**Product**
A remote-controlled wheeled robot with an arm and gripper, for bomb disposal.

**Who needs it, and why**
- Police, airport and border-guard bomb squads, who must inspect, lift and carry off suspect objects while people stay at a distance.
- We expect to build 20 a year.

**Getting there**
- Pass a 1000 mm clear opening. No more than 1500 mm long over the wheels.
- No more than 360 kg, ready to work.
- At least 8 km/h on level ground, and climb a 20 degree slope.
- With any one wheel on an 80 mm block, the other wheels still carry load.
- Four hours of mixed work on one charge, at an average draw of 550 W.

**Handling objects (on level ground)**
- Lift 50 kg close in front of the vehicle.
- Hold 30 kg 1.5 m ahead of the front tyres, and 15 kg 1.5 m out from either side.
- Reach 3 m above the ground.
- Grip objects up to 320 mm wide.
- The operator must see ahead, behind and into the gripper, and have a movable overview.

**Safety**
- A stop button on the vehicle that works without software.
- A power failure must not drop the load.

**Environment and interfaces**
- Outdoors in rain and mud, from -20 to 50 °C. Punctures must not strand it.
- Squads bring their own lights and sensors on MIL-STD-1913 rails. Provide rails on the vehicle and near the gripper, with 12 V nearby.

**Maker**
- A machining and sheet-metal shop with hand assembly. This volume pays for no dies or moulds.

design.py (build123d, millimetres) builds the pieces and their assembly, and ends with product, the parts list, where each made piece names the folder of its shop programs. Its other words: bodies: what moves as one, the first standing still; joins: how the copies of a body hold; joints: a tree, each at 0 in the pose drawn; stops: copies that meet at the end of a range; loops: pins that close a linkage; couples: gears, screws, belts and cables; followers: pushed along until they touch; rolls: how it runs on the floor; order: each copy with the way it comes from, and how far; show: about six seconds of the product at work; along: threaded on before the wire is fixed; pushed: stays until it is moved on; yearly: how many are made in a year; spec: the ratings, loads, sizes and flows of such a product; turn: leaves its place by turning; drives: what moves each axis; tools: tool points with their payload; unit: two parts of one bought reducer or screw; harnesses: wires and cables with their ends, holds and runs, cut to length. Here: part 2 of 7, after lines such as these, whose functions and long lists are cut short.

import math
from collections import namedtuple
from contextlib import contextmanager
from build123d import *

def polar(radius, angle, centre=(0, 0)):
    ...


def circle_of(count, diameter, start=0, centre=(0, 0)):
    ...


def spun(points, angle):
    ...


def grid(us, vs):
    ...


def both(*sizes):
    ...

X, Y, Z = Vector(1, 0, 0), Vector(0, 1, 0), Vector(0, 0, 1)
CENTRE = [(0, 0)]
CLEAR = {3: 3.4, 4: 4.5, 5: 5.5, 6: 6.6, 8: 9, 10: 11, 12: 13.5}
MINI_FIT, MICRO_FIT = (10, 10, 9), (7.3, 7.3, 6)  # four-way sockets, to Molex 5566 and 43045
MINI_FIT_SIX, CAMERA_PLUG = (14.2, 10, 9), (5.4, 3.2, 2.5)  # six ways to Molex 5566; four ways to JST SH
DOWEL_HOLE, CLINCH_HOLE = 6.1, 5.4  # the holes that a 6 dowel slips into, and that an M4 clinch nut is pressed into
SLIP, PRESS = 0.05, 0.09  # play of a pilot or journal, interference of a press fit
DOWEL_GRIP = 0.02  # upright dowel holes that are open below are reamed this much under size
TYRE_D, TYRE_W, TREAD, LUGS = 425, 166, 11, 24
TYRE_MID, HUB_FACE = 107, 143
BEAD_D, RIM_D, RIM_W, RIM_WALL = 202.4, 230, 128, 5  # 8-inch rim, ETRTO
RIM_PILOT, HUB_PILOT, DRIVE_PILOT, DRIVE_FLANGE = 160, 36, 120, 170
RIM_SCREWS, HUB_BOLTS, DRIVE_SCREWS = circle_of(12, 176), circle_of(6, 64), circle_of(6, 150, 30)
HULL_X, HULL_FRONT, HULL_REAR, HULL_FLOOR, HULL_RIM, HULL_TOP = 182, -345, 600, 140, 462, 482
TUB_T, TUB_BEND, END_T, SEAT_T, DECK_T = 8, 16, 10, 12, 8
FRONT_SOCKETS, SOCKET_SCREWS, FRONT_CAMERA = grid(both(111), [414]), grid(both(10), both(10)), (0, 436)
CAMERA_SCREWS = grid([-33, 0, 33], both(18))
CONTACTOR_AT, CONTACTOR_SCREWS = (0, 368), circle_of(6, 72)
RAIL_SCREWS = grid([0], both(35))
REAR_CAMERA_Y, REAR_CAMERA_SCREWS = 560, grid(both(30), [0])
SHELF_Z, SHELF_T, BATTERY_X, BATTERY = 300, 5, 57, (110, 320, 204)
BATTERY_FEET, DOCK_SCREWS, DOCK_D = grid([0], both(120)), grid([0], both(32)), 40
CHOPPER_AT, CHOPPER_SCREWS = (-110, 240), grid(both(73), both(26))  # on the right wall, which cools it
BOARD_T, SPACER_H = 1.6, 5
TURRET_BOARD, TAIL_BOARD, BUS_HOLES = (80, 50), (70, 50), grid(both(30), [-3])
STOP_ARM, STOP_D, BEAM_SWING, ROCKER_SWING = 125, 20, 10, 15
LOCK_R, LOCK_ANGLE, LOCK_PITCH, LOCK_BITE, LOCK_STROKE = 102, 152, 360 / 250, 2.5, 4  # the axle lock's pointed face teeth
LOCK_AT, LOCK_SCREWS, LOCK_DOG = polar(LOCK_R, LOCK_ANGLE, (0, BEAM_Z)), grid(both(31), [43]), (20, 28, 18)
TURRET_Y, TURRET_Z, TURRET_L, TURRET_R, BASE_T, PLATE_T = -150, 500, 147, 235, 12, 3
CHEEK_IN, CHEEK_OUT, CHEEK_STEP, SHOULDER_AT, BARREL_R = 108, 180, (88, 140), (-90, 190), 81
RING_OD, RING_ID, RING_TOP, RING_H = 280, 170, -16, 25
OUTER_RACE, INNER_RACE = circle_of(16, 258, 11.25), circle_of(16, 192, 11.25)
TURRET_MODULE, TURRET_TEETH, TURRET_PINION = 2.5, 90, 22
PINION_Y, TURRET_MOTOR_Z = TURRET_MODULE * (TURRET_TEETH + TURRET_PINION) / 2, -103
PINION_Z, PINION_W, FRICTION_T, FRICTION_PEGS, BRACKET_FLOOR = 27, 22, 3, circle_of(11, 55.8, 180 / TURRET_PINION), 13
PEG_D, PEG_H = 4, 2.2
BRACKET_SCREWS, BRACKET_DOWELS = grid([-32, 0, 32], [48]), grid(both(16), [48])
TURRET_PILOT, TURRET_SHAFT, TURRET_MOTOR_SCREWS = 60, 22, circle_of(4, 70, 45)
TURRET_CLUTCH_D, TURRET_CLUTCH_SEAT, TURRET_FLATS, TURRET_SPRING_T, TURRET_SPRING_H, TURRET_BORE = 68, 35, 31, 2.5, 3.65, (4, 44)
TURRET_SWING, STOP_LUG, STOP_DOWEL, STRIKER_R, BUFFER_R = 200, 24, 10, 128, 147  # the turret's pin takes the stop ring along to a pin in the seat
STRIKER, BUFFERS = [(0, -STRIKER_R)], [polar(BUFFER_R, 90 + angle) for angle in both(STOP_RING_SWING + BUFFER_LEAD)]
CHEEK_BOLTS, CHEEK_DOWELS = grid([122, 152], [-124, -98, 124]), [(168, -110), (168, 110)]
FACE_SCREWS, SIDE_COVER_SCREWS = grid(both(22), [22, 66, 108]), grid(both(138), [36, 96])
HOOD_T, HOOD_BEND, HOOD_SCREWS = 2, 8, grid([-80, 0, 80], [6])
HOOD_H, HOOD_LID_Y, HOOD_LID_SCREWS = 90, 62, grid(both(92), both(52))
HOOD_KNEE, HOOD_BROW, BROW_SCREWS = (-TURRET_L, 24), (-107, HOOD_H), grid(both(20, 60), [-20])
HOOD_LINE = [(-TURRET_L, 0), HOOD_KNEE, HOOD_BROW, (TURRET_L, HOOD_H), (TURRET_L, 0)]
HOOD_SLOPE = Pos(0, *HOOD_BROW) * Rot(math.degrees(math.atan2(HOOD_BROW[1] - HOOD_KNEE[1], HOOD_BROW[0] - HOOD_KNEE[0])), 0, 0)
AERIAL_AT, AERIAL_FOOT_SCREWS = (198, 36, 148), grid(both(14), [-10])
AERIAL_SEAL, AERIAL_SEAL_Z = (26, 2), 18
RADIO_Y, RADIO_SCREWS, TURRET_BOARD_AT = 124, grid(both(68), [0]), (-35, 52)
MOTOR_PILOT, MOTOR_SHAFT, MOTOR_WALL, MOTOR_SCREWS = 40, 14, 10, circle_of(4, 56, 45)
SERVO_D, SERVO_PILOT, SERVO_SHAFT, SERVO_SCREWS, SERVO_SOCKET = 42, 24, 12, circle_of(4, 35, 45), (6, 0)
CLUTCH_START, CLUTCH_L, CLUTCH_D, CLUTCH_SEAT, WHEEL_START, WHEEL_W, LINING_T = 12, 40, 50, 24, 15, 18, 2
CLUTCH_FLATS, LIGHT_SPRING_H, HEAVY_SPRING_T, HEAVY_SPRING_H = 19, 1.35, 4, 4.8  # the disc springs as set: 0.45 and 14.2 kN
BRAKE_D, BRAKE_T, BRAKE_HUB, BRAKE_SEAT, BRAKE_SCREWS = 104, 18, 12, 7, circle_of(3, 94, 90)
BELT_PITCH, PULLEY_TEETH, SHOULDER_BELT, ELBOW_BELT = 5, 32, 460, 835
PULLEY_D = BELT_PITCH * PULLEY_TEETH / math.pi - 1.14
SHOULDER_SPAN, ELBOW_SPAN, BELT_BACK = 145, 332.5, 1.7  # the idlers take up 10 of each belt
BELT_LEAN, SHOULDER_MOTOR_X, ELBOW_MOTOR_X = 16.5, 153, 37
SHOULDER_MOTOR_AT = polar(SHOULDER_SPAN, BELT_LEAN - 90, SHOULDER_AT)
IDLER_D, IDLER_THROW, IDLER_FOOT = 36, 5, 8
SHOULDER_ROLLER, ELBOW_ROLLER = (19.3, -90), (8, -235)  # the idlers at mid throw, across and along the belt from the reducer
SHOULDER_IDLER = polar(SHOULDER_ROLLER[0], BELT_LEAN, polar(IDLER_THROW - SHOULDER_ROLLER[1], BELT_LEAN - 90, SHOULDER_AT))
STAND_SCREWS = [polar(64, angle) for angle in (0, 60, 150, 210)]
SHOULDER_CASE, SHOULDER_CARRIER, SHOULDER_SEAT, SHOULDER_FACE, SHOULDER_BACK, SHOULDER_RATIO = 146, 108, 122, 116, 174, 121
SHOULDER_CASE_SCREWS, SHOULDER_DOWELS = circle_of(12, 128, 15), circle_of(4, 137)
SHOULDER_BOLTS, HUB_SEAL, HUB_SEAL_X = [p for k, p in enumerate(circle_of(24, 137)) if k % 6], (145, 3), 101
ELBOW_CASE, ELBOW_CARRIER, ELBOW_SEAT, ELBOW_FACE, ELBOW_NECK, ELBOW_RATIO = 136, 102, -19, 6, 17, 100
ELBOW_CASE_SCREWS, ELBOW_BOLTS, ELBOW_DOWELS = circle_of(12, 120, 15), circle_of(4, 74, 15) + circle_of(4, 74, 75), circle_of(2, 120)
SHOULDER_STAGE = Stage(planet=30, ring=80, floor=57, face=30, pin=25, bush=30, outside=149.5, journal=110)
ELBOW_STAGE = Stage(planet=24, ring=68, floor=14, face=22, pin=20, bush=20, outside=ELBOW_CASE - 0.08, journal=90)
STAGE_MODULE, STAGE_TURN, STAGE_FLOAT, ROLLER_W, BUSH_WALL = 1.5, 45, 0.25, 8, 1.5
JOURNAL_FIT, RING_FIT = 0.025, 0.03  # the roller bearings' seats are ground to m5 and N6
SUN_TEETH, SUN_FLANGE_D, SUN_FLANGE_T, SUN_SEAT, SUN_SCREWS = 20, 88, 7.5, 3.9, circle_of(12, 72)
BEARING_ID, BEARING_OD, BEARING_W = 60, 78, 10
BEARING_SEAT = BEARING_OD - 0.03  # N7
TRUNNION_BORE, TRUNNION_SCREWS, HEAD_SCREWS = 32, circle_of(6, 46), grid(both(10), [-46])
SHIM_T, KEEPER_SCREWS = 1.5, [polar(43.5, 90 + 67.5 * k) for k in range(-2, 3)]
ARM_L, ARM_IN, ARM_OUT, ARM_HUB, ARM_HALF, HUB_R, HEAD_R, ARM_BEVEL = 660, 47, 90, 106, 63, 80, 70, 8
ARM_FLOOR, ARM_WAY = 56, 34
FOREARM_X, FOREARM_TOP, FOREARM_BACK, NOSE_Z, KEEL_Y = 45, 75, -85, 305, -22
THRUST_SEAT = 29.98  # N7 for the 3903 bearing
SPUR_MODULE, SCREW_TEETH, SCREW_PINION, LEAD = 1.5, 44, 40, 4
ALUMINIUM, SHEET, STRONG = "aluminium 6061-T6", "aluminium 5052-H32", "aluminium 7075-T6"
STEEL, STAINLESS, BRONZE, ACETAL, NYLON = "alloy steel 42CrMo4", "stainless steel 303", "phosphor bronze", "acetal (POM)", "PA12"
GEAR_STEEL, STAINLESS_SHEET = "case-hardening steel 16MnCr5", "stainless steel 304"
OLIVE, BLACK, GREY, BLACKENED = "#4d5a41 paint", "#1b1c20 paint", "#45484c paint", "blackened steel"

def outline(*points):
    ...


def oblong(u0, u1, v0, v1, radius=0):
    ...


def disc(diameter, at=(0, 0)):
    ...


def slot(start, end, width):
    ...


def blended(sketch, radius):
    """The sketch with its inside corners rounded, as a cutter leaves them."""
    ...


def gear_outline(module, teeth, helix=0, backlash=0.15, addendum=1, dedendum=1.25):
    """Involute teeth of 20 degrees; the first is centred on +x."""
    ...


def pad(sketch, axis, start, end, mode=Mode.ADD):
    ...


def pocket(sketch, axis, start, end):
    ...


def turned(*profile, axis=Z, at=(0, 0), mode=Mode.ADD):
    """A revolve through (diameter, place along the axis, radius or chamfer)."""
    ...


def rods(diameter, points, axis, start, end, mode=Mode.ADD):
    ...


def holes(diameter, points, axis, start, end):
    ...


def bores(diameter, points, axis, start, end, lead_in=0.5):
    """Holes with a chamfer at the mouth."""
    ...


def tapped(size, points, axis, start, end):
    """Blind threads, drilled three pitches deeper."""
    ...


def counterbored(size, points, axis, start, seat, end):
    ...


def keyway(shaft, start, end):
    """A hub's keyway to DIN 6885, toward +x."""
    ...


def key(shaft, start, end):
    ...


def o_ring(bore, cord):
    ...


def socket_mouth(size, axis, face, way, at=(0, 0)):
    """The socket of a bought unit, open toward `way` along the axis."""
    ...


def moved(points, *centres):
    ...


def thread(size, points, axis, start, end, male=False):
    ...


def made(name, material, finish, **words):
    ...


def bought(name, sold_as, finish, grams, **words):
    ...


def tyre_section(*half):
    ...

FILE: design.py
@bought("Tyre", "ATV tyre 17x7-8, chevron tread, with run-flat foam core", "black rubber", 4600, material="rubber NR")
def make_tyre():
    chevron = [(-4, -8), (-4, 7), (34, 31), (44, 31), (44, 14), (36, 14)]
    block = [(52, 2), (52, 28), (90, 30), (90, 4)]
    carcass, crown, flank = TYRE_D - 2 * TREAD, TYRE_D / 2 - 1.1, TYRE_W / 2
    with BuildPart() as tyre:
        turned(*tyre_section((BEAD_D - 4.4, RIM_W / 2, -2), (RIM_D + 4, RIM_W / 2), (RIM_D + 24, flank - 8), (RIM_D + 56, flank - 3), (carcass - 72, flank - 3),
                             (carcass - 40, flank - 10), (carcass - 17, flank - 26), (carcass, 18)))
        skin = pad(outline(*tyre_section((156, flank, -2), (crown - 13, flank, 38), (crown, 18))), Y, -30, 30, Mode.PRIVATE)
        lugs = []
        for side in (1, -1):
            for shape, lead in ((chevron, 4), (block, 7)):
                lug = skin & pad(outline(*((y - 15, side * z) for z, y in shape)), X, 150, TYRE_D, Mode.PRIVATE)
                lugs += [lug.solid().rotate(Axis.Z, (k + (side < 0) / 2) * 360 / LUGS + lead) for k in range(LUGS)]
        add(lugs)
    return tyre.part


# The motor gives 0.93 N m up to 3600 rpm, and its rated power from there to 8300: 55 N m at the wheel up to 4.4 km/h, 24 N m at 10 km/h
WHEEL_DRIVE = "wheel drive: brushless servo motor 48 V 350 W with field-weakening CAN controller, hard-wired input for safe torque off and brake, encoder, 2 N m brake, planetary gearbox 66:1 and sealed tapered-roller hub"


@bought("Wheel drive", WHEEL_DRIVE, BLACK, 6200, material="aluminium")
def make_wheel_drive():
    with BuildPart() as drive:
        turned((0, -46), (112, -46), (112, -6), (DRIVE_PILOT, -6, -0.5), (DRIVE_PILOT, 0), (DRIVE_FLANGE, 0), (DRIVE_FLANGE, 12),
               (128, 12), (128, 120, -4), (60.1, 120), (60.1, 50), (0, 50))
        holes(CLEAR[8], DRIVE_SCREWS, Z, 0, 12)
        socket_mouth(MINI_FIT_SIX, X, -56, -1, (0, -28))
        socket_mouth(MINI_FIT_SIX, Z, -46, -1)
    return drive.part


@bought("Wheel hub", WHEEL_DRIVE, BLACKENED, 1500, material="steel", threads=thread(10, HUB_BOLTS, Z, HUB_FACE - 3, 121))
def make_wheel_hub():
    face = HUB_FACE - 3
    with BuildPart() as hub:
        turned((0, 50.1), (60, 50.1), (60, 121), (96, 121), (96, face, -1), (HUB_PILOT, face), (HUB_PILOT, face + 11, -1), (0, face + 11))
        holes(10, HUB_BOLTS, Z, face, 121)
    return hub.part


# ======== Fittings of the hull
@bought("Stop pin", "stop pin 20x11 with M8 stud and hexagon socket, tempered steel", "zinc steel", 29, material="steel", threads=thread(8, CENTRE, Z, 0, -8, True))
def make_stop_pin():
    with BuildPart() as pin:
        turned((0, -8), (8, -8), (8, 0), (STOP_D, 0), (STOP_D, 11, -0.5), (0, 11))
        hexagon_socket(6, 11, 5)
    return pin.part


@bought("Tray mount", "vibration mount 20x15, M6 stud and M6 socket", "black plastic", 14,
        threads=thread(6, CENTRE, Z, 0, -8, True) + thread(6, CENTRE, Z, 15, 6))
def make_tray_mount():
    with BuildPart() as mount:
        turned((0, -8), (6, -8), (6, 0), (20, 0), (20, 15), (6, 15), (6, 6), (0, 6))
    return mount.part


@bought("Board spacer", "spacer sleeve 6x3.2x5, nickel brass", "steel", 1, material="brass")
def make_board_spacer():
    with BuildPart() as spacer:
        pad(disc(6) - disc(3.2), Z, 0, SPACER_H)
    return spacer.part


@bought("Towing eye", "eye bolt DIN 580 M10, painted", OLIVE, 110, material="steel", threads=thread(10, CENTRE, Z, 0, -15, True))
def make_towing_eye():
    with BuildPart() as eye:
        turned((0, -15), (10, -15), (10, 0), (30, 0), (30, 4), (18, 9), (0, 9))
        turned(*((2 * radius, x) for radius, x in circle_of(12, 10.3, 15, (17.5, 0))), axis=X, at=(0, 23.5))
    return eye.part


@bought("Hatch latch", "bail screw M8x12, stainless, with locking patch", "stainless steel", 45, material="stainless steel", threads=thread(8, CENTRE, Z, 0, -12, True))
def make_hatch_latch():
    with BuildPart() as latch:
        turned((0, -12), (8, -12), (8, 0), (22, 0), (22, 14, -1.5), (0, 14))
        pad(oblong(-18, 18, 7, 36, 8) - oblong(-14, 14, 11, 32, 4), Y, -2, 2)
    return latch.part


@bought("Accessory rail", "accessory rail MIL-STD-1913, 100 long", BLACK, 40, material="aluminium")
def make_accessory_rail():  # 21.2 wide, slots 5.3 at a pitch of 10, to MIL-STD-1913
    half = [(7.8, 0), (7.8, 3.2), (10.6, 6), (7.6, 9)]
    with BuildPart() as rail:
        pad(outline(*half, *((-x, z) for x, z in half[::-1])), Y, -50, 50)
        with Locations((0, 0, 9)), GridLocations(0, 10, 1, 9):
            Box(24, 5.3, 6, mode=Mode.SUBTRACT)
        counterbored(4, RAIL_SCREWS, Z, 9, 4, 0)
    return rail.part


STUD = thread(16, CENTRE, Z, 0, -8, True)


@bought("Accessory socket", "sealed panel socket M16, 4 poles, with solder cups and tethered screw cap", "stainless steel", 35, threads=STUD)
def make_accessory_socket():
    with BuildPart() as socket:
        turned((0, -8), (16, -8), (16, 0), (26, 0), (26, 3), (19, 3), (19, 6), (24, 6), (24, 16, -1.5), (6, 16), (6, 18), (0, 18))
        holes(2.5, circle_of(10, 25), Z, 6, 16)
        with BuildLine(Plane.YZ) as tether:
            Line((1, 17), (24, 17))
            ThreePointArc((24, 17), (31.5, 9.5), (24, 2))
            Line((24, 2), (12, 2))
        sweep(Plane(tether.line @ 0, z_dir=tether.line % 0) * disc(1.2), tether.line)
    return socket.part


@bought("Front socket", "sealed square-flange socket, 4 poles, with solder cups and cap", BLACK, 25)
def make_front_socket():
    with BuildPart() as socket:
        pad(oblong(-14, 14, -14, 14, 3), Z, 0, 3)
        turned((0, -8), (16, -8, -0.5), (16, 3), (19, 3), (19, 11, -1), (0, 11))
        holes(CLEAR[3], SOCKET_SCREWS, Z, 0, 3)
    return socket.part


@bought("Camera socket", "sealed panel socket M12, 8 poles, M16 thread, with solder cups", "stainless steel", 20, threads=STUD)
def make_camera_socket():
    with BuildPart() as socket:
        turned((0, -8), (16, -8), (16, 0), (26, 0), (26, 3), (18, 3), (18, 12), (0, 12))
    return socket.part


@bought("Front lamp", "blue LED signal lamp 12 V 3 W, M16 stud, with leads", "#6f8cff plastic", 40, threads=STUD)
def make_front_lamp():
    with BuildPart() as lamp:
        turned((0, -8), (16, -8), (16, 0), (38, 0), (38, 4, -1), (30, 4), (30, 2), (0, 2))
        with Locations(*[(u, v, 1.5) for u, v in circle_of(6, 19) + CENTRE]):
            Sphere(4, arc_size1=0, align=None)
        rods(3, circle_of(4, 33.4, 45), Z, 3, 5)  # the bezel's screws
    return lamp.part


@bought("Rear beacon", "blue LED beacon 12 V 3 W, M16 stud, with leads", "#1558e0 plastic", 90, threads=STUD)
def make_rear_beacon():
    with BuildPart() as beacon:
        turned((0, -8), (16, -8), (16, 0), (47, 0), (47, 10), (44, 10), (42, 52, 10), (0, 52))
    return beacon.part


@bought("Stop button", "emergency stop button, red mushroom, latching, 1 NC 3 A, M16", "#d0201c plastic", 45, threads=STUD)
def make_stop_button():
    with BuildPart() as button:
        turned((0, -24), (14, -24), (14, -8), (16, -8), (16, 0), (32, 0), (30, 18), (18, 18), (18, 26), (34, 26), (34, 44, 6), (0, 44))
    return button.part


@bought("Start button", "latching push button, green, 60 V 0.1 A, M16", "#1fc468 plastic", 20, threads=STUD)
def make_start_button():
    with BuildPart() as button:
        turned((0, -24), (14, -24), (14, -8), (16, -8), (16, 0), (22, 0), (22, 6, -1), (15, 6), (15, 11, 3), (0, 11))
    return button.part


@bought("Front camera", "colour and infrared driving camera with LED lamps, 12 V 4 W", BLACK, 220)
def make_front_camera():
    with BuildPart() as camera:
        pad(oblong(-42, 42, -23, 23, 8), Z, 0, 6)
        turned((0, -26), (24, -26), (24, 6), (27, 6), (27, 12, -1), (20, 12), (18, 9), (0, 10))
        rods(15, grid(both(27), [0]), Z, 6, 9)
        holes(CLEAR[4], CAMERA_SCREWS, Z, 0, 6)
    return camera.part


@bought("Rear camera", "colour and infrared deck camera with LED lamps, 12 V 4 W", BLACK, 380, threads=thread(5, REAR_CAMERA_SCREWS, Z, 0, 10))
def make_rear_camera():
    with BuildPart() as camera:
        pad(outline((-18, 0), (38, 0), (38, 60, 6), (10, 74, 10), (-18, 56, 8)), X, -45, 45)
        fillet(camera.edges().group_by(Axis.X)[0] + camera.edges().group_by(Axis.X)[-1], 4)
        turned((0, 38), (28, 38), (28, 45, -1), (20, 45), (18, 42), (0, 43), axis=Y, at=(0, 36))
        rods(15, grid(both(28), [36]), Y, 38, 41)
        holes(5, REAR_CAMERA_SCREWS, Z, 0, 10)
    return camera.part


def dock_nose(play=0, mode=Mode.ADD):
    turned((0, 0), (DOCK_D + play, 0), (DOCK_D + play, 14), (DOCK_D - 10 + play, 26 + play), (0, 26 + play), mode=mode)


# The BMS joins its pack to the other only when their voltages agree
@bought("Battery", "LiFePO4 battery pack 48 V 25 Ah, 15 cells, with BMS protection, thermistor, cell heaters fed by the charger, 30 A fuse, main switch, charging socket, handle and blind-mate socket", GREY, 16000)
def make_battery():
    width, length, height = BATTERY
    with BuildPart() as battery:
        pad(oblong(-width / 2, width / 2, -length / 2, length / 2, 8), Z, 0, height)
        for foot in BATTERY_FEET:  # the cones find their holes from 5 aside
            turned((0, 0), (30, 0), (30, -5), (20, -17), (0, -17), at=foot)
        pocket(slot(*DOCK_SCREWS, DOCK_D + 10), Z, 0, 8)
        dock_nose(1, Mode.SUBTRACT)
        pocket(oblong(-48, 48, -45, 45, 8), Z, height, height - 50)
        rods(20, [(0, height - 12)], X, -48, 48)  # handle
        pocket(oblong(-20, 20, 75, 125, 5), Z, height, height - 14)
        pad(oblong(-6, 6, 88, 100, 2), Z, height - 14, height - 3)  # main switch
        pocket(disc(40, (0, -100)) - disc(24, (0, -100)), Z, height, height - 14)  # charging socket, with its cap
    return battery.part


@bought("Battery dock", "blind-mate battery connector 60 V 60 A, 2 poles, floating, touch-proof, with leads", "black plastic", 70, material="PA6")
def make_battery_dock():  # the pack plugs itself in as it is lowered
    with BuildPart() as dock:
        pad(slot(*DOCK_SCREWS, DOCK_D + 6), Z, 0, 4)
        dock_nose()
        rods(DOCK_D, CENTRE, Z, 0, -10)
        holes(CLEAR[5], DOCK_SCREWS, Z, 0, 4)
    return dock.part


@bought("Brake chopper", "brake chopper with resistor, cuts in at 56 V or when its 12 V hold-off input drops, 1000 W for 30 s, with thermal cut-out", "aluminium", 600)
def make_brake_chopper():  # takes the braking energy when the packs are full or cut off
    with BuildPart() as chopper:
        pad(oblong(-80, 80, -35, 35, 3), Z, 0, 4.5)
        pad(oblong(-66, 66, -35, 35), Z, 4.5, 30)
        holes(CLEAR[3], CHOPPER_SCREWS, Z, 0, 4.5)
    return chopper.part


@bought("Contactor", "sealed DC contactor 100 A 72 V, coil 12 V 3 W", "black plastic", 420, threads=thread(5, CONTACTOR_SCREWS, Z, 0, 8))
def make_contactor():
    with BuildPart() as contactor:
        turned((0, 0), (84, 0), (84, 8), (58, 8), (58, 56, -2), (0, 56))
        holes(5, CONTACTOR_SCREWS, Z, 0, 8)
        rods(6, grid(both(14), [0]), Z, 56, 66)
    return contactor.part


AXLE_LOCK = "sealed linear actuator 48 V 30 W with gear motor and self-locking screw, 2000 N at 2 mm/s, holds 8000 N, with position sensor and CAN driver"


@bought("Axle lock", AXLE_LOCK, GREY, 900, threads=thread(8, LOCK_SCREWS, Y, 0, 14))
def make_axle_lock():
    with BuildPart() as lock:
        pad(outline((-22, -22, 8), (22, -22, 8), (40, 30, 6), (40, 53, 6), (-40, 53, 6), (-40, 30, 6)), Y, 0, 64)
        holes(36, CENTRE, Y, 0, LOCK_DOG[2] - END_T + 1)
        holes(16.1, CENTRE, Y, 0, 20)
        holes(22.1, CENTRE, Y, 20, 50)
        holes(8, LOCK_SCREWS, Y, 0, 14)
        socket_mouth(MICRO_FIT, Y, 64, 1, (0, 35))
    return lock.part


BOLT_END = LOCK_DOG[2] - END_T + 0.5


@bought("Lock bolt", AXLE_LOCK, "steel", 100, threads=thread(8, CENTRE, Y, BOLT_END, BOLT_END - 7, True))
def make_lock_bolt():
    with BuildPart() as bolt:
        turned((0, BOLT_END - 7), (8, BOLT_END - 7, -0.6), (8, BOLT_END), (16, BOLT_END), (16, 20 + LOCK_STROKE), (22, 20 + LOCK_STROKE), (22, 50), (0, 50), axis=Y)
    return bolt.part


@bought("Tie mount", "cable tie mount 16x16, bonded", "black plastic", 1, material="PA6")
def make_tie_mount():
    with BuildPart() as mount:
        pad(oblong(-8, 8, -8, 8), Z, 0, 1.2)
        pad(oblong(-4, 4, 1.2, 4.4) - oblong(-2.2, 2.2, 1.2, 3), Y, -2.5, 2.5)
    return mount.part


# ======== Parts that the joints share
def motor_face():
    """The pilot, shaft bore and threads that the gear motors of shoulder and elbow have in common."""
    turned((0, 0), (MOTOR_PILOT, 0), (MOTOR_PILOT, 3, -0.5), (0, 3))
    holes(20.1, CENTRE, Z, 3, -30)
    holes(5, MOTOR_SCREWS, Z, 0, -11)


def motor_shaft():
    end = CLUTCH_START + CLUTCH_L - 5.5
    with BuildPart() as shaft:
        turned((0, -29.9), (20, -29.9), (20, CLUTCH_START), (MOTOR_SHAFT, CLUTCH_START), (MOTOR_SHAFT, end, -0.5), (5, end), (5, end - 12), (0, end - 12))
        key(MOTOR_SHAFT, end - 22, end - 2)
    return shaft.part


MOTOR_THREADS = thread(5, MOTOR_SCREWS, Z, 0, -11)
SHAFT_THREAD = thread(5, CENTRE, Z, CLUTCH_START + CLUTCH_L - 5.5, CLUTCH_START + CLUTCH_L - 17.5)
SERVO_THREADS = thread(4, SERVO_SCREWS, Z, 0, -9)


def servo_case(length, side_socket=None):
    with BuildPart() as case:
        turned((0, -length), (SERVO_D - 2, -length, -1), (SERVO_D - 2, -40), (SERVO_D, -40), (SERVO_D, 0), (SERVO_PILOT, 0), (SERVO_PILOT, 2, -0.3),
               (SERVO_SHAFT + 0.1, 2), (SERVO_SHAFT + 0.1, -22), (0, -22))
        holes(4, SERVO_SCREWS, Z, 0, -9)
        if side_socket:
            socket_mouth(MICRO_FIT, Y, SERVO_D / 2 - 1, 1, (0, side_socket))
        else:
            socket_mouth(MICRO_FIT, Z, -length, -1, SERVO_SOCKET)
    return case.part


def servo_shaft(pinned=False):
    with BuildPart() as shaft:
        turned((0, -21.9), (SERVO_SHAFT, -21.9), (SERVO_SHAFT, 28, -0.5), (0, 28))
        if pinned:
            holes(4, [(0, 20)], X, -7, 7)
        else:
            key(SERVO_SHAFT, 18, 27)
    return shaft.part


def spur_pinion(teeth):
    with BuildPart() as pinion:
        pad(gear_outline(SPUR_MODULE, teeth), Z, 0, 10)
        bores(SERVO_SHAFT + 0.03, CENTRE, Z, 0, 10)  # keyed, and set in retaining compound
        keyway(SERVO_SHAFT, 0, 10)
    return pinion.part


def race(bore, outside, width, outer):
    low, high = (bore + k * (outside - bore) + 0.1 * outer for k in (0.35, 0.6))
    near, far, rim = 0.3 * width - 0.03 * outer, 0.7 * width + 0.03 * outer, outside if outer else bore
    with BuildPart() as ring:
        turned((rim, 0, -0.4), (rim, width, -0.4), (low, width), (low, far), (high, far), (high, near), (low, near), (low, 0))
    return ring.part


JOINT_BEARING = "sealed ball bearing 61812-2RS, 60x78x10"


@bought("Joint bearing outer ring", JOINT_BEARING, "steel", 60, material="steel")
def make_joint_bearing_outer_ring():
    return race(BEARING_ID, BEARING_OD, BEARING_W, True)


@bought("Joint bearing inner ring", JOINT_BEARING, "steel", 45, material="steel")
def make_joint_bearing_inner_ring():
    return race(BEARING_ID, BEARING_OD, BEARING_W, False)


def bearing_seat(at, face, side, cut=bores):
    """The seat of a joint bearing, behind a lip at the wall's inner face."""
    holes(BEARING_OD - 6, [at], X, side * face, side * (face + 2))
    cut(BEARING_SEAT, [at], X, side * (face + 2 + BEARING_W), side * (face + 2))


def trunnion_seat(at, face, depth):
    bores(BEARING_ID + SLIP, [at], X, -face, 2 - face)
    holes(TRUNNION_BORE, [at], X, -face, depth - face)


@made("Trunnion", STRONG, "aluminium")
def make_trunnion():  # carries the right side of shoulder, elbow and wrist, and lets the harness through
    with BuildPart() as trunnion:
        turned((TRUNNION_BORE, 0), (BEARING_ID, 0, -0.5), (BEARING_ID, 16), (65, 16), (65, 24, -0.5), (TRUNNION_BORE, 24, 1.5))
        counterbored(5, TRUNNION_SCREWS, Z, 24, 16, 0)
    return trunnion.part


@made("Trunnion spacer", STRONG, "aluminium")
def make_trunnion_spacer():  # faced to fit, so that the trunnion clamps the inner ring against the link
    with BuildPart() as spacer:
        turned((BEARING_ID + 0.2, 2, -0.3), (65, 2), (65, 6), (BEARING_ID + 0.2, 6, -0.3))
    return spacer.part


@made("Bearing keeper", STAINLESS_SHEET, "stainless steel")
def make_bearing_keeper():  # shuts the outer ring in, so that the right bearing locates the joint both ways
    with BuildPart() as keeper:
        pad(disc(95) - disc(BEARING_OD - 6) - oblong(-16, 16, -60, 0), X, 0, -SHIM_T)
        holes(CLEAR[3], KEEPER_SCREWS, X, 0, -SHIM_T)
    return keeper.part


@bought("Encoder ring", "magnetic code ring 65x76x6", "steel", 50, material="stainless steel")
def make_encoder_ring():
    with BuildPart() as ring:
        pad(disc(76) - disc(65.1), Z, 0, 6)
    return ring.part


@bought("Encoder head", "absolute magnetic encoder read head, CAN, 12 V 0.5 W", "black plastic", 15)
def make_encoder_head():
    with BuildPart() as head:
        pad(oblong(-15, 15, -53, -39, 2), X, 0, -10)
        holes(CLEAR[3], HEAD_SCREWS, X, 0, -10)
    return head.part


def double_d(play=0, seat=CLUTCH_SEAT, flats=CLUTCH_FLATS):
    return disc(seat + play) & oblong(-20, 20, -(flats + play) / 2, (flats + play) / 2)


def clutch_flats(start, end, seat=CLUTCH_SEAT, flats=CLUTCH_FLATS):
    for side in (1, -1):
        pocket(oblong(-13, 13, side * flats / 2, side * (seat / 2 + 3)), Z, start, end)


@made("Clutch hub", STEEL, BLACKENED, threads=thread(24, CENTRE, Z, 0, 11, True))
def make_clutch_hub():
    flange = WHEEL_START + WHEEL_W + LINING_T
    with BuildPart() as hub:
        turned((MOTOR_SHAFT, 0, -0.3), (CLUTCH_SEAT, 0, -1), (CLUTCH_SEAT, flange), (CLUTCH_D, flange), (CLUTCH_D, CLUTCH_L, -0.5),
               (20.5, CLUTCH_L), (20.5, flange), (MOTOR_SHAFT, flange))
        clutch_flats(0, WHEEL_START - 1)
        keyway(MOTOR_SHAFT, 0, flange)
    return hub.part


@made("Clutch plate", "wear steel 450 HB", BLACKENED)
def make_clutch_plate():
    with BuildPart() as plate:
        pad(disc(CLUTCH_D) - double_d(0.4), Z, 0, 3)
    return plate.part


@bought("Clutch lining", "sintered bronze friction lining 50x25x2, dry", "bronze", 18)
def make_clutch_lining():
    with BuildPart() as lining:
        pad(disc(CLUTCH_D) - disc(25), Z, 0, LINING_T)
    return lining.part


def disc_spring(thick, height, outside=50, bore=25.4):
    with BuildPart() as spring:
        turned((bore, 0), (bore + 4.6, 0), (outside - 5, height - thick), (outside, height - thick), (outside, height), (outside - 5, height), (bore + 4.6, thick), (bore, thick))
    return spring.part


@bought("Light disc spring", "thin disc spring for slip hubs, 50x25.4x0.9, free height 2.15", BLACKENED, 10, material="spring steel")
def make_light_disc_spring():  # the pulley slips at 5.3 N m: 1900 at the shoulder, 1540 at the elbow; after 0.3 of wear at 4.3 N m
    return disc_spring(0.9, LIGHT_SPRING_H)


@bought("Heavy disc spring", "disc spring DIN 2093 A71, 71x36x4, free height 5.6", BLACKENED, 92, material="spring steel")
def make_heavy_disc_spring():  # two in series, squeezed 1.6: the wrist slips at 290 N m, and at 235 once the cone has bedded in by 0.3
    return disc_spring(HEAVY_SPRING_T, HEAVY_SPRING_H, 71, 36)


def slotted_nut(size, outside, height):
    with BuildPart() as nut:
        turned((size, 0), (outside, 0, -1), (outside, height, -0.5), (size, height))
        with PolarLocations(outside / 2, 4):
            Box(4, 5, 3 * height, mode=Mode.SUBTRACT)
    return nut.part


@bought("Clutch nut", "slotted nut DIN 70852 M24x1.5, with thread lock", "zinc steel", 35, material="steel", threads=thread(24, CENTRE, Z, 0, 7))
def make_clutch_nut():
    return slotted_nut(CLUTCH_SEAT, 38, 7)


@bought("End washer", "large washer ISO 7094 M5, 18x2", "zinc steel", 4, material="steel")
def make_end_washer():
    with BuildPart() as washer:
        pad(disc(18) - disc(5.5), Z, 0, 2)
    return washer.part


@bought("Motor pulley", "timing pulley 5M, 32 teeth, for a 15 belt, bushed bore 24", "steel", 190, material="steel")
def make_motor_pulley():
    with BuildPart() as pulley:
        pad(disc(PULLEY_D) - disc(CLUTCH_SEAT + SLIP), Z, 0, WHEEL_W)
        holes(3.2, circle_of(PULLEY_TEETH, PULLEY_D - 1), Z, 0, WHEEL_W)
    return pulley.part


@bought("Reducer pulley", "flanged timing pulley 5M, 32 teeth, for a 15 belt, bore 14 with keyway", "aluminium", 90, material="aluminium")
def make_reducer_pulley():
    with BuildPart() as pulley:
        turned((MOTOR_SHAFT, 0), (56, 0), (56, 1), (PULLEY_D, 1), (PULLEY_D, WHEEL_W - 1), (56, WHEEL_W - 1), (56, WHEEL_W), (MOTOR_SHAFT, WHEEL_W))
        holes(3.2, circle_of(PULLEY_TEETH, PULLEY_D - 1), Z, 1, WHEEL_W - 1)
        keyway(MOTOR_SHAFT, 0, WHEEL_W)
    return pulley.part


def belt_loop(span, roller, grow):
    """What the belt's teeth enclose, or with `grow` its back: two pulleys, and the idler that presses one span in."""
    foot, wheel, back = (0, -span), PULLEY_D / 2 + grow, IDLER_D / 2 + BELT_BACK - grow
    upper, lower = (math.degrees(math.atan2(roller[1] - y, roller[0]) + way * math.acos((wheel + back) / math.dist(roller, (0, y)))) for y, way in ((0, 1), (-span, -1)))
    with BuildSketch(mode=Mode.PRIVATE) as sketch:
        with BuildLine():
            head = ThreePointArc(polar(wheel, upper), (0, wheel), (-wheel, 0))
            tail = ThreePointArc((-wheel, -span), (0, -span - wheel), polar(wheel, lower, foot))
            waist = ThreePointArc(*(polar(back, angle + 180, roller) for angle in (lower, 0, upper)))
            for before, after in ((head, tail), (tail, waist), (waist, head)):
                Line(before @ 1, after @ 0)
        make_face()
    return sketch.sketch


# Rated torque pulls 153 N at the shoulder and 122 at the elbow, and the clutch lets 208 through, of 270 N working pull
def belt(span, roller):
    with BuildPart() as band:
        pad(belt_loop(span, roller, BELT_BACK) - belt_loop(span, roller, 0), Z, 1.5, WHEEL_W - 1.5)
    return band.part


@bought("Shoulder belt", f"timing belt {SHOULDER_BELT}-5M-15, 5 mm pitch", "black rubber", 28, material="rubber CR")
def make_shoulder_belt():
    return belt(SHOULDER_SPAN, SHOULDER_ROLLER)


@bought("Elbow belt", f"timing belt {ELBOW_BELT}-5M-15, 5 mm pitch", "black rubber", 50, material="rubber CR")
def make_elbow_belt():
    return belt(ELBOW_SPAN, ELBOW_ROLLER)


TENSIONER = "eccentric belt tensioner with flanged plain idler pulley 36x16 on sealed ball bearings"


@bought("Tensioner hub", TENSIONER, "steel", 60, material="steel")
def make_tensioner_hub():  # turned about its screw, it takes up 8.5 of the shoulder's belt and 5.7 of the elbow's
    centre = [(0, IDLER_THROW)]
    with BuildPart() as hub:
        rods(22, centre, Z, -IDLER_FOOT, WHEEL_W)
        rods(26, centre, Z, 6, 12)
        holes(CLEAR[6], CENTRE, Z, -IDLER_FOOT, WHEEL_W)
        pocket(outline(*circle_of(6, 5.8, 0, (0, 10.5))), Z, WHEEL_W, WHEEL_W - 5)
    return hub.part


@bought("Idler pulley", TENSIONER, "aluminium", 25, material="aluminium")
def make_idler_pulley():
    with BuildPart() as pulley:
        pad(disc(IDLER_D + 4) - disc(22.1), Z, 0.4, WHEEL_W - 0.4)
        pocket(disc(IDLER_D + 5) - disc(IDLER_D), Z, 1.1, WHEEL_W - 1.1)
        holes(26.1, CENTRE, Z, 5.97, 12.03)
    return pulley.part


INPUT_END = WHEEL_W + BRAKE_HUB - 0.5
INPUT_THREAD = thread(5, CENTRE, Z, INPUT_END, INPUT_END - 12)


def input_end():
    """The end of a reducer's input shaft, for pulley and brake."""
    turned((0, 0), (MOTOR_SHAFT, 0), (MOTOR_SHAFT, INPUT_END, -0.5), (5, INPUT_END), (5, INPUT_END - 12), (0, INPUT_END - 12))


# It sits on the reducer's input, so that the arm is held without belt and clutch; it holds 1930 N m at the shoulder and 1760 at the elbow
JOINT_BRAKE = "flat spring-applied safety brake 4 N m, 48 V 20 W, 104x18, hub bore 14 with keyway"


@bought("Joint brake", JOINT_BRAKE, "zinc steel", 800, material="steel")
def make_joint_brake():
    with BuildPart() as brake:
        turned((24.1, 0), (BRAKE_D, 0, -0.5), (BRAKE_D, BRAKE_T, -0.5), (24.1, BRAKE_T), (24.1, 6.03), (82.1, 6.03), (82.1, 2.97), (24.1, 2.97))
        counterbored(4, BRAKE_SCREWS, Z, BRAKE_T, BRAKE_SEAT, 0)
    return brake.part


@bought("Brake disc", JOINT_BRAKE, "steel", 110, material="steel")
def make_brake_disc():
    with BuildPart() as rotor:
        turned((MOTOR_SHAFT, -1), (24, -1), (24, 3), (82, 3), (82, 6), (24, 6), (24, BRAKE_HUB - 1), (MOTOR_SHAFT, BRAKE_HUB - 1))
        keyway(MOTOR_SHAFT, -1, BRAKE_HUB)
    return rotor.part


STAND_H, POST_H = (x + CLUTCH_START + WHEEL_START + WHEEL_W + 1 - foot for x, foot in ((SHOULDER_MOTOR_X, SHOULDER_BACK), (ELBOW_MOTOR_X, ARM_FLOOR)))


@made("Brake stand", ALUMINIUM, "aluminium")
def make_brake_stand():  # carries the shoulder's brake over the pulley, and is open toward the motor
    with BuildPart() as stand:
        pad(disc(SHOULDER_CASE - 2) - slot((0, 0), polar(90, BELT_LEAN - 90), 64), Z, 0, STAND_H)
        holes(SHOULDER_CARRIER + 4, CENTRE, Z, 0, STAND_H - 8)
        holes(CLEAR[5], STAND_SCREWS, Z, 0, STAND_H)
        holes(4, [tuple(Vector(*p).rotate(Axis.Z, BELT_LEAN))[:2] for p in BRAKE_SCREWS], Z, 0, STAND_H)
    return stand.part


@made("Brake post", STAINLESS, "stainless steel")
def make_brake_post():  # three of them carry the elbow's brake
    with BuildPart() as post:
        turned((CLEAR[4], 0), (10, 0, -0.3), (10, POST_H, -0.3), (CLEAR[4], POST_H, -0.3))
    return post.part


@bought("Diamond pin", "relieved locating pin 8x20, hardened and ground", "steel", 7, material="steel")
def make_diamond_pin():  # its lands take a reducer's torque, and leave the centring to the pilot
    with BuildPart() as pin:
        turned((0, -12), (8.02, -12, -0.8), (8.02, 0), (8, 0), (8, 8, -0.8), (0, 8))
        pocket(disc(10) - outline((0, 7.5), (3.4, 0), (0, -7.5), (-3.4, 0)), Z, 0, 8)
    return pin.part


# ======== Output stages of shoulder and elbow; z is the joint's x
# At rated torque a mesh carries 5.8 kN at the shoulder and 3.4 at the elbow: 430 and 340 MPa at the roots, 1460 and 1370 on the sun's flanks.
# Case-hardened teeth bear 600 and, at under 9 rpm, 1900. The bushes carry 16 MPa. The stages are packed with grease.
def planet_places(stage, turn=0):
    return circle_of(4, STAGE_MODULE * (SUN_TEETH + stage.planet), turn)


def roller_seat(stage):
    return stage.floor + stage.face + 1


def ring_teeth(stage):
    """The room inside a ring gear; one of its teeth is centred on +x."""
    return gear_outline(STAGE_MODULE, stage.ring, backlash=-0.05, addendum=1.25, dedendum=0.8).rotate(Axis.Z, 180 / stage.ring)


def sun_spline():
    return gear_outline(STAGE_MODULE, SUN_TEETH, backlash=0.07, addendum=1.15, dedendum=0.9).rotate(Axis.Z, 180 / SUN_TEETH)


def ring_gear(stage):
    seat, bore = roller_seat(stage), stage.journal + 2 * ROLLER_W - RING_FIT
    turned((0, stage.floor), (stage.outside, stage.floor, -0.5), (stage.outside, seat + ROLLER_W, -0.5), (bore, seat + ROLLER_W, -0.5), (bore, seat), (0, seat))
    pocket(ring_teeth(stage), Z, stage.floor, seat)


@made("Shoulder ring gear", STEEL, "zinc steel")
def make_shoulder_ring_gear():
    floor = SHOULDER_STAGE.floor
    with BuildPart() as ring:
        ring_gear(SHOULDER_STAGE)
        tapped(6, SHOULDER_BOLTS, Z, floor, floor + 11)
        holes(8, SHOULDER_DOWELS, Z, floor, floor + 10)
    return ring.part

@made("Elbow ring gear", STEEL, "zinc steel")
def make_elbow_ring_gear():
    floor = ELBOW_STAGE.floor
    with BuildPart() as ring:
        ring_gear(ELBOW_STAGE)
        counterbored(6, ELBOW_CASE_SCREWS, Z, FOREARM_X, FOREARM_X - 7, floor)
        holes(8, ELBOW_DOWELS, Z, floor, floor + 13)
    return ring.part


def planet_carrier(stage, bore, *flange):
    """The journal of the joint's left bearing, with four pins cut from the solid."""
    face, back, seat = stage.floor + stage.face + 2 * STAGE_FLOAT, roller_seat(stage) + ROLLER_W, stage.journal + JOURNAL_FIT
    turned((bore, face), (seat, face, -0.5), (seat, back), (stage.journal + 5, back), (stage.journal + 5, back + 1), *flange)
    for at in planet_places(stage):
        turned((0, face), (stage.pin - 0.04, face), (stage.pin - 0.04, stage.floor + 0.5, -0.5), (0, stage.floor + 0.5), at=at)


@made("Shoulder carrier", STEEL, "zinc steel")
def make_shoulder_carrier():  # the reducer's screws draw it against the cheek
    front, rim, spigot = roller_seat(SHOULDER_STAGE) + ROLLER_W + 1, SHOULDER_STAGE.outside - 0.5, SHOULDER_CARRIER + 2.9
    with BuildPart() as carrier:
        planet_carrier(SHOULDER_STAGE, 36, (rim, front, -0.5), (rim, HUB_SEAL_X - 2), (HUB_SEAL[0], HUB_SEAL_X - 2), (HUB_SEAL[0], HUB_SEAL_X + 2), (rim, HUB_SEAL_X + 2),
                       (rim, CHEEK_IN, -0.5), (spigot, CHEEK_IN), (spigot, CHEEK_IN + 1.5, -0.4), (96, CHEEK_IN + 1.5), (96, CHEEK_IN - 0.5), (36, CHEEK_IN - 0.5, -1))
        holes(8, spun(SHOULDER_CASE_SCREWS, -STAGE_TURN), Z, front, CHEEK_IN)
    return carrier.part


@made("Elbow carrier", STEEL, "zinc steel")
def make_elbow_carrier():  # four dowels take its torque into the beam
    back = ARM_IN + 2
    with BuildPart() as carrier:
        planet_carrier(ELBOW_STAGE, 24, (ELBOW_CARRIER, FOREARM_X + 1), (ELBOW_CARRIER, back, -0.5), (THRUST_SEAT, back, -0.5), (THRUST_SEAT, back - 7), (24, back - 7))
        holes(8, spun(ELBOW_BOLTS, -STAGE_TURN), Z, roller_seat(ELBOW_STAGE) - 1, back)
        holes(10, planet_places(ELBOW_STAGE), Z, back, back - 9.5)
    return carrier.part


def planet_gear(stage):
    with BuildPart() as planet:
        pad(gear_outline(STAGE_MODULE, stage.planet), Z, 0, stage.face)
        bores(stage.pin + 2 * BUSH_WALL, CENTRE, Z, stage.face, 0)
    return planet.part


@made("Shoulder planet", GEAR_STEEL, BLACKENED)
def make_shoulder_planet():
    return planet_gear(SHOULDER_STAGE)


@made("Elbow planet", GEAR_STEEL, BLACKENED)
def make_elbow_planet():
    return planet_gear(ELBOW_STAGE)


def planet_bush(stage):
    with BuildPart() as bush:
        pad(disc(stage.pin + 2 * BUSH_WALL + 0.04) - disc(stage.pin + 0.03), Z, (stage.face - stage.bush) / 2, (stage.face + stage.bush) / 2)
    return bush.part


@bought("Shoulder planet bush", "wrapped plain bearing bush 25x28x30, PTFE lined", "bronze", 28)
def make_shoulder_planet_bush():
    return planet_bush(SHOULDER_STAGE)


@bought("Elbow planet bush", "wrapped plain bearing bush 20x23x20, PTFE lined", "bronze", 15)
def make_elbow_planet_bush():
    return planet_bush(ELBOW_STAGE)


@made("Shoulder sun", GEAR_STEEL, BLACKENED)
def make_shoulder_sun():
    with BuildPart() as sun:
        pad(gear_outline(STAGE_MODULE, SUN_TEETH), Z, SHOULDER_STAGE.floor + STAGE_FLOAT, SHOULDER_FACE)
    return sun.part


@made("Elbow sun", GEAR_STEEL, BLACKENED)
def make_elbow_sun():  # hollow for the reducer's input shaft
    with BuildPart() as sun:
        pad(gear_outline(STAGE_MODULE, SUN_TEETH) - disc(ELBOW_NECK + 1), Z, ELBOW_FACE, ELBOW_STAGE.floor + ELBOW_STAGE.face + STAGE_FLOAT)
    return sun.part


@made("Sun flange", STEEL, BLACKENED)
def make_sun_flange():  # the sun's own teeth are the spline, whose play lets the planets share the load
    with BuildPart() as flange:
        turned((0, 0), (SUN_FLANGE_D, 0, -0.5), (SUN_FLANGE_D, SUN_FLANGE_T, -0.5), (0, SUN_FLANGE_T))
        pocket(sun_spline(), Z, 0, SUN_FLANGE_T)
        counterbored(6, SUN_SCREWS, Z, SUN_FLANGE_T, SUN_SEAT, 0)
    return flange.part


@made("Wear disc", STAINLESS_SHEET, "stainless steel")
def make_wear_disc():  # keeps the shoulder's planets and sun off the aluminium
    with BuildPart() as plate:
        pad(disc(126), Z, -SHIM_T, 0)
    return plate.part


@bought("Hub seal", "O-ring 145x3, NBR 70", "black rubber", 4, material="rubber NBR")
def make_hub_seal():
    return o_ring(*HUB_SEAL)


SHOULDER_BEARING, ELBOW_BEARING = "sealed thin crossed-roller bearing 110x126x8, 15 kN static", "sealed thin crossed-roller bearing 90x106x8, 12 kN static"
INPUT_BEARING = "sealed ball bearing 61903-2RS, 17x30x7"


def roller_race(stage, outer):
    return race(stage.journal, stage.journal + 2 * ROLLER_W, ROLLER_W, outer)


@bought("Shoulder bearing outer ring", SHOULDER_BEARING, "steel", 95, material="steel")
def make_shoulder_bearing_outer_ring():
    return roller_race(SHOULDER_STAGE, True)


@bought("Shoulder bearing inner ring", SHOULDER_BEARING, "steel", 85, material="steel")
def make_shoulder_bearing_inner_ring():
    return roller_race(SHOULDER_STAGE, False)


@bought("Elbow bearing outer ring", ELBOW_BEARING, "steel", 80, material="steel")
def make_elbow_bearing_outer_ring():
    return roller_race(ELBOW_STAGE, True)


@bought("Elbow bearing inner ring", ELBOW_BEARING, "steel", 70, material="steel")
def make_elbow_bearing_inner_ring():
    return roller_race(ELBOW_STAGE, False)


@bought("Input bearing outer ring", INPUT_BEARING, "steel", 10, material="steel")
def make_input_bearing_outer_ring():  # takes the elbow belt's pull
    return race(ELBOW_NECK, 30, 7, True)


@bought("Input bearing inner ring", INPUT_BEARING, "steel", 7, material="steel")
def make_input_bearing_inner_ring():
    return race(ELBOW_NECK, 30, 7, False)


# ======== Turret
SLEWING_RING = "sealed crossed-roller slewing bearing 170x280x27 with built-in absolute angle encoder, CAN"


@bought("Slewing outer ring", SLEWING_RING, "steel", 3700, material="steel")
def make_slewing_outer_ring():
    with BuildPart() as ring:
        turned((RING_OD, 0, -0.5), (RING_OD, -RING_H, -0.5), (226, -RING_H), (226, -19), (237.1, -13.5), (226, -8), (226, 0))
        counterbored(8, OUTER_RACE, Z, -RING_H, -15, 0)
    return ring.part


@bought("Slewing inner ring", SLEWING_RING, "steel", 3200, material="steel")
def make_slewing_inner_ring():
    with BuildPart() as ring:
        turned((RING_ID, -2, -0.5), (RING_ID, -RING_H - 2, -0.5), (224, -RING_H - 2), (224, -19.9), (237, -13.5), (224, -7.1), (224, -2))
        holes(CLEAR[8], INNER_RACE, Z, -2, -RING_H - 2)
    return ring.part


@made("Turret gear", STEEL, BLACKENED)
def make_turret_gear():  # the teeth have a dry film, which keeps grease from the clutch
    with BuildPart() as gear:
        pad(gear_outline(TURRET_MODULE, TURRET_TEETH), Z, -30, -14)
        turned((0, -14), (210, -14), (210, 0, -0.5), (RING_ID - 0.3, 0), (RING_ID - 0.3, 3, -0.5), (0, 3))
        holes(160, CENTRE, Z, -30, 3)
        tapped(8, INNER_RACE, Z, 0, -14)
    return gear.part


@made("Turret pinion", STEEL, BLACKENED)
def make_turret_pinion():
    with BuildPart() as pinion:
        pad(gear_outline(TURRET_MODULE, TURRET_PINION), Z, 0, PINION_W)
        bores(TURRET_CLUTCH_SEAT + SLIP, CENTRE, Z, PINION_W, 0)
    return pinion.part


@made("Friction flange", STEEL, BLACKENED)
def make_friction_flange():  # gives a lining its full face; the pegs lie in the pinion's tooth gaps, beside the mesh
    with BuildPart() as flange:
        turned((TURRET_CLUTCH_SEAT + 0.2, 0), (TURRET_CLUTCH_D, 0), (TURRET_CLUTCH_D, -FRICTION_T), (TURRET_CLUTCH_SEAT + 0.2, -FRICTION_T, -0.3))
        rods(PEG_D, FRICTION_PEGS, Z, 0, PEG_H)
    return flange.part


@made("Turret hub", ALUMINIUM, BLACK)
def make_turret_hub():
    foot, pilot = RING_TOP - 2, RING_ID - SLIP
    with BuildPart() as hub:
        turned((158, foot - 3), (pilot, foot - 3, -0.5), (pilot, foot), (222, foot, -0.5), (222, 0, -0.5), (pilot, 0), (pilot, 2.5, -0.5), (158, 2.5))
        holes(CLEAR[8], INNER_RACE, Z, foot, 0)
    return hub.part


@made("Stop ring", "stainless steel 304", "stainless steel")
def make_stop_ring():  # turns, greased, on the turret's hub
    with BuildPart() as ring:
        pad(blended(disc(240) + oblong(-STOP_LUG / 2, STOP_LUG / 2, 0, BUFFER_R + 6, 2), 3) - disc(222.6), Z, 0, 5)
    return ring.part


@made("Turret clutch hub", STEEL, BLACKENED, threads=thread(TURRET_CLUTCH_SEAT, CENTRE, Z, TURRET_BORE[0], PINION_Z - 10, True))
def make_turret_clutch_hub():
    (start, end), flange = TURRET_BORE, PINION_Z + PINION_W + FRICTION_T + LINING_T
    with BuildPart() as hub:
        turned((TURRET_SHAFT, start, -0.5), (TURRET_CLUTCH_SEAT, start, -1), (TURRET_CLUTCH_SEAT, flange), (TURRET_CLUTCH_D, flange), (TURRET_CLUTCH_D, flange + 5, -0.5),
               (28.5, flange + 5), (28.5, end), (TURRET_SHAFT, end))
        clutch_flats(start, PINION_Z - FRICTION_T - 1, TURRET_CLUTCH_SEAT, TURRET_FLATS)
        keyway(TURRET_SHAFT, start, end)
    return hub.part


@made("Turret clutch plate", "wear steel 450 HB", BLACKENED)
def make_turret_clutch_plate():
    with BuildPart() as plate:
        pad(disc(71) - double_d(0.4, TURRET_CLUTCH_SEAT, TURRET_FLATS), Z, 0, 3)
    return plate.part


@bought("Turret clutch lining", "sintered bronze friction lining 68x36x2, dry", "bronze", 33)
def make_turret_clutch_lining():
    with BuildPart() as lining:
        pad(disc(TURRET_CLUTCH_D) - disc(36), Z, 0, LINING_T)
    return lining.part


@bought("Turret disc spring", "disc spring DIN 2093 B71, 71x36x2.5, free height 4.5", BLACKENED, 58, material="spring steel")
def make_turret_disc_spring():  # two nested give 9 kN, 3.4 MPa on the linings: the turret slips at 590 N m, and at 480 after 0.2 of wear
    return disc_spring(TURRET_SPRING_T, TURRET_SPRING_H, 71, 36)


@bought("Turret clutch nut", "slotted nut DIN 70852 M35x1.5, with thread lock", "zinc steel", 50, material="steel", threads=thread(TURRET_CLUTCH_SEAT, CENTRE, Z, 0, 8))
def make_turret_clutch_nut():
    return slotted_nut(TURRET_CLUTCH_SEAT, 48, 8)


@bought("Turret shaft washer", "large washer ISO 7094 M8, 28x3", "zinc steel", 13, material="steel")
def make_turret_shaft_washer():
    with BuildPart() as washer:
        pad(disc(28) - disc(CLEAR[8]), Z, 0, 3)
    return washer.part


@made("Turret motor bracket", ALUMINIUM, "aluminium")
def make_turret_motor_bracket():
    top = HULL_TOP - TURRET_Z - TURRET_MOTOR_Z
    with BuildPart() as bracket:
        pad(outline((-46, -46, 46), (46, -46, 46), (46, 58, 3), (-46, 58, 3)), Z, 0, top)
        pocket(oblong(-50, 50, -50, 38), Z, top, BRACKET_FLOOR)
        bores(TURRET_PILOT + SLIP, CENTRE, Z, 0, BRACKET_FLOOR)
        counterbored(6, TURRET_MOTOR_SCREWS, Z, BRACKET_FLOOR, BRACKET_FLOOR - 6, 0)
        tapped(8, BRACKET_SCREWS, Z, top, top - 18)
        holes(6, BRACKET_DOWELS, Z, top, top - 10)
    return bracket.part


TURRET_MOTOR = "brushless servo gear motor 48 V 200 W with CAN controller, encoder, planetary gearbox 200:1 with tapered-roller output bearings, and 200 N m brake (at the output)"


@bought("Turret motor", TURRET_MOTOR, GREY, 3900, threads=thread(6, TURRET_MOTOR_SCREWS, Z, 0, -14))
def make_turret_motor():
    with BuildPart() as motor:
        turned((0, -195), (70, -195, -3), (70, -85), (80, -85, -2), (80, 0, -1), (0, 0))
        turned((0, 0), (TURRET_PILOT, 0), (TURRET_PILOT, 3, -0.5), (0, 3))
        holes(30.1, CENTRE, Z, 3, -30)
        holes(6, TURRET_MOTOR_SCREWS, Z, 0, -14)
        socket_mouth(MINI_FIT, X, 35, 1, (0, -150))
    return motor.part


TURRET_SHAFT_END = TURRET_BORE[1] - 0.5


@bought("Turret motor shaft", TURRET_MOTOR, "steel", 300, material="steel", threads=thread(8, CENTRE, Z, TURRET_SHAFT_END, TURRET_SHAFT_END - 19))
def make_turret_motor_shaft():
    start, end = TURRET_BORE[0], TURRET_SHAFT_END
    with BuildPart() as shaft:
        turned((0, -29.9), (30, -29.9), (30, start), (TURRET_SHAFT, start, 0.4), (TURRET_SHAFT, end, -0.5), (8, end), (8, end - 19), (0, end - 19))
        key(TURRET_SHAFT, end - 37.5, end - 1.5)
    return shaft.part


@made("Turret base", ALUMINIUM, OLIVE)
def make_turret_base():
    with BuildPart() as base:
        pad(oblong(-CHEEK_OUT, CHEEK_OUT, -TURRET_L, TURRET_L), Z, 0, BASE_T)
        bores(RING_ID + 0.15, CENTRE, Z, 0, 3)
        bores(28, CENTRE, Z, BASE_T, 0, 2)
        counterbored(8, INNER_RACE, Z, BASE_T, 6, 0)
        holes(STOP_DOWEL - DOWEL_GRIP, STRIKER, Z, 0, BASE_T)
        for side in (1, -1):
            counterbored(8, [(side * x, y) for x, y in CHEEK_BOLTS], Z, 0, 7, BASE_T)
            holes(6 - DOWEL_GRIP, [(side * x, y) for x, y in CHEEK_DOWELS], Z, 0, BASE_T)
        holes(4, moved(RADIO_SCREWS, (0, RADIO_Y)), Z, 0, BASE_T)
        holes(3, moved([(u, -v) for u, v in BUS_HOLES], TURRET_BOARD_AT), Z, 0, BASE_T)
        for y in both(TURRET_L):
            tapped(4, HOOD_SCREWS, Y, y, y - math.copysign(10, y))
    return base.part


def cheek_outline(foot, inset=0, length=TURRET_L):
    """A barrel round the shoulder, with a slope that runs from it to the step at the rear."""
    to_step = Vector(*CHEEK_STEP) - Vector(*SHOULDER_AT)
    normal = math.degrees(math.atan2(to_step.Y, to_step.X) + math.acos(BARREL_R / to_step.length))
    half, top = length - inset, CHEEK_STEP[1] - inset
    knee = CHEEK_STEP[0] - inset * math.tan(math.radians(90 - normal) / 2)
    block = outline((-half, foot), (half, foot), (half, top, 4), (knee, top, 30 + inset), polar(BARREL_R - inset, normal, SHOULDER_AT), (-half, SHOULDER_AT[1]))
    return blended(block + disc(2 * (BARREL_R - inset), SHOULDER_AT), 11 + inset)


def turret_cheek(side):
    inner, outer, middle = side * CHEEK_IN, side * CHEEK_OUT, side * (CHEEK_IN + CHEEK_OUT) / 2
    pad(cheek_outline(BASE_T), X, inner, outer)
    pocket(oblong(10, 110, 30, 84, 14), X, outer, inner)
    tapped(8, [(side * x, y) for x, y in CHEEK_BOLTS], Z, BASE_T, BASE_T + 18)
    holes(DOWEL_HOLE, [(side * x, y) for x, y in CHEEK_DOWELS], Z, BASE_T, BASE_T + 10)
    for y in both(TURRET_L):
        tapped(5, moved(FACE_SCREWS, (middle, 0)), Y, y, y - math.copysign(11, y))
    tapped(4, SIDE_COVER_SCREWS, X, outer, outer - side * 9)
    tapped(5, moved(AERIAL_FOOT_SCREWS, AERIAL_AT[1:]), X, outer, outer - side * 12)


@made("Left turret cheek", ALUMINIUM, OLIVE)
def make_left_turret_cheek():
    wall = SHOULDER_MOTOR_X + MOTOR_WALL
    with BuildPart() as cheek:
        turret_cheek(1)
        pocket(oblong(0, 110, 30, 120, 14), X, CHEEK_OUT, CHEEK_IN + 12)
        bores(SHOULDER_CASE + SLIP, [SHOULDER_AT], X, CHEEK_OUT, SHOULDER_SEAT, 1)
        bores(SHOULDER_CARRIER + 3, [SHOULDER_AT], X, CHEEK_IN, SHOULDER_SEAT, 0.3)
        holes(CLEAR[8], moved(SHOULDER_CASE_SCREWS, SHOULDER_AT), X, SHOULDER_SEAT, CHEEK_IN)
        holes(72, [SHOULDER_MOTOR_AT], X, CHEEK_IN, SHOULDER_MOTOR_X)
        holes(72, [SHOULDER_MOTOR_AT], X, CHEEK_OUT, wall)
        holes(34, [SHOULDER_IDLER], X, CHEEK_OUT, CHEEK_OUT - IDLER_FOOT)
        tapped(6, [SHOULDER_IDLER], X, CHEEK_OUT - IDLER_FOOT, CHEEK_OUT - IDLER_FOOT - 11)
        bores(MOTOR_PILOT + SLIP, [SHOULDER_MOTOR_AT], X, SHOULDER_MOTOR_X, wall)
        counterbored(5, moved(MOTOR_SCREWS, SHOULDER_MOTOR_AT), X, wall, SHOULDER_MOTOR_X + 4.5, SHOULDER_MOTOR_X)
    return cheek.part


@made("Right turret cheek", ALUMINIUM, OLIVE)
def make_right_turret_cheek():
    floor = -CHEEK_IN - 2 - BEARING_W
    with BuildPart() as cheek:
        turret_cheek(-1)
        room = outline((-50, 30), (110, 30, 14), (110, 120, 14), (20, 120, 14), (-50, 200), (-120, 200), (-120, 50, 14), (-50, 50))
        pocket(room + disc(138, SHOULDER_AT), X, -CHEEK_OUT, floor)
        bearing_seat(SHOULDER_AT, CHEEK_IN, -1)
        holes(72, [SHOULDER_MOTOR_AT], X, -CHEEK_OUT, -CHEEK_IN)  # the shoulder motor goes in through here
        tapped(3, moved(HEAD_SCREWS + KEEPER_SCREWS, SHOULDER_AT), X, floor, floor + 7.5)
    return cheek.part


@made("Cheek plate", SHEET, OLIVE)
def make_cheek_plate():
    half = (CHEEK_OUT - CHEEK_IN) / 2 - 0.5
    with BuildPart() as plate:
        pad(oblong(-half, half, 0, 122, 2), Y, 0, PLATE_T)
        holes(CLEAR[5], FACE_SCREWS, Y, 0, PLATE_T)
    return plate.part


def side_cover_body(side, inset):
    """The turret's round flank with the shoulder's domed cap."""
    radius, crown, edge = BARREL_R - inset, 241 - inset, -18 if inset else 26
    with BuildPart(mode=Mode.PRIVATE) as body:
        pad(cheek_outline(4 + inset, inset), X, side * CHEEK_OUT, side * crown)
        pad(disc(2 * (TURRET_R - inset)).rotate(Axis.Z, 90), Z, 0, 300, Mode.INTERSECT)
        turned((0, side * CHEEK_OUT), (2 * radius, side * CHEEK_OUT), (2 * radius, side * crown, edge), (0, side * crown), axis=X, at=SHOULDER_AT)
    return body.part


def side_cover(side):
    face, aerial, seal = side * CHEEK_OUT, (side * AERIAL_AT[0], AERIAL_AT[1]), AERIAL_AT[2] + AERIAL_SEAL_Z
    with BuildPart() as cover:
        add(side_cover_body(side, 0))
        add(side_cover_body(side, 3.5), mode=Mode.SUBTRACT)
        rods(13, SIDE_COVER_SCREWS, X, face, face + side * 5)
        holes(CLEAR[4], SIDE_COVER_SCREWS, X, face, face + side * 5)
        holes(9, SIDE_COVER_SCREWS, X, face + side * 5, face + side * 20)
        add(side_cover_body(side, 0) & pad(disc(35, aerial), Z, seal - 6, 230, Mode.PRIVATE))
        holes(AERIAL_SEAL[0] + 0.6, [aerial], Z, seal - 6, 230)
        holes(AERIAL_SEAL[0] + 3.2, [aerial], Z, seal - 1.4, seal + 1.4)
    return cover.part


@made("Left turret cover", NYLON, OLIVE)
def make_left_turret_cover():
    return side_cover(1)


@made("Right turret cover", NYLON, OLIVE)
def make_right_turret_cover():
    return side_cover(-1)


@made("Turret hood", SHEET, OLIVE)
def make_turret_hood():
    first, *bends, last = HOOD_LINE
    inside = outline((first[0], -10), *((*p, HOOD_BEND) for p in bends), (last[0], -10))
    with BuildPart() as hood:
        pad(Sketch([Face(inside.wire().offset_2d(HOOD_T))]) - inside, X, 0.5 - CHEEK_IN, CHEEK_IN - 0.5)
        split(bisect_by=Plane.XY)
        holes(5.2, HOOD_SCREWS, Y, -2 * TURRET_L, 2 * TURRET_L)
        pocket(oblong(-82, 82, HOOD_LID_Y - 52, HOOD_LID_Y + 52, 10), Z, HOOD_H, HOOD_H + HOOD_T)
        holes(CLINCH_HOLE, moved(HOOD_LID_SCREWS, (0, HOOD_LID_Y)), Z, HOOD_H, HOOD_H + HOOD_T)
        with Locations(*[HOOD_SLOPE * Pos(*at) for at in BROW_SCREWS]):
            Cylinder(CLINCH_HOLE / 2, 3 * HOOD_T, mode=Mode.SUBTRACT)
    return hood.part
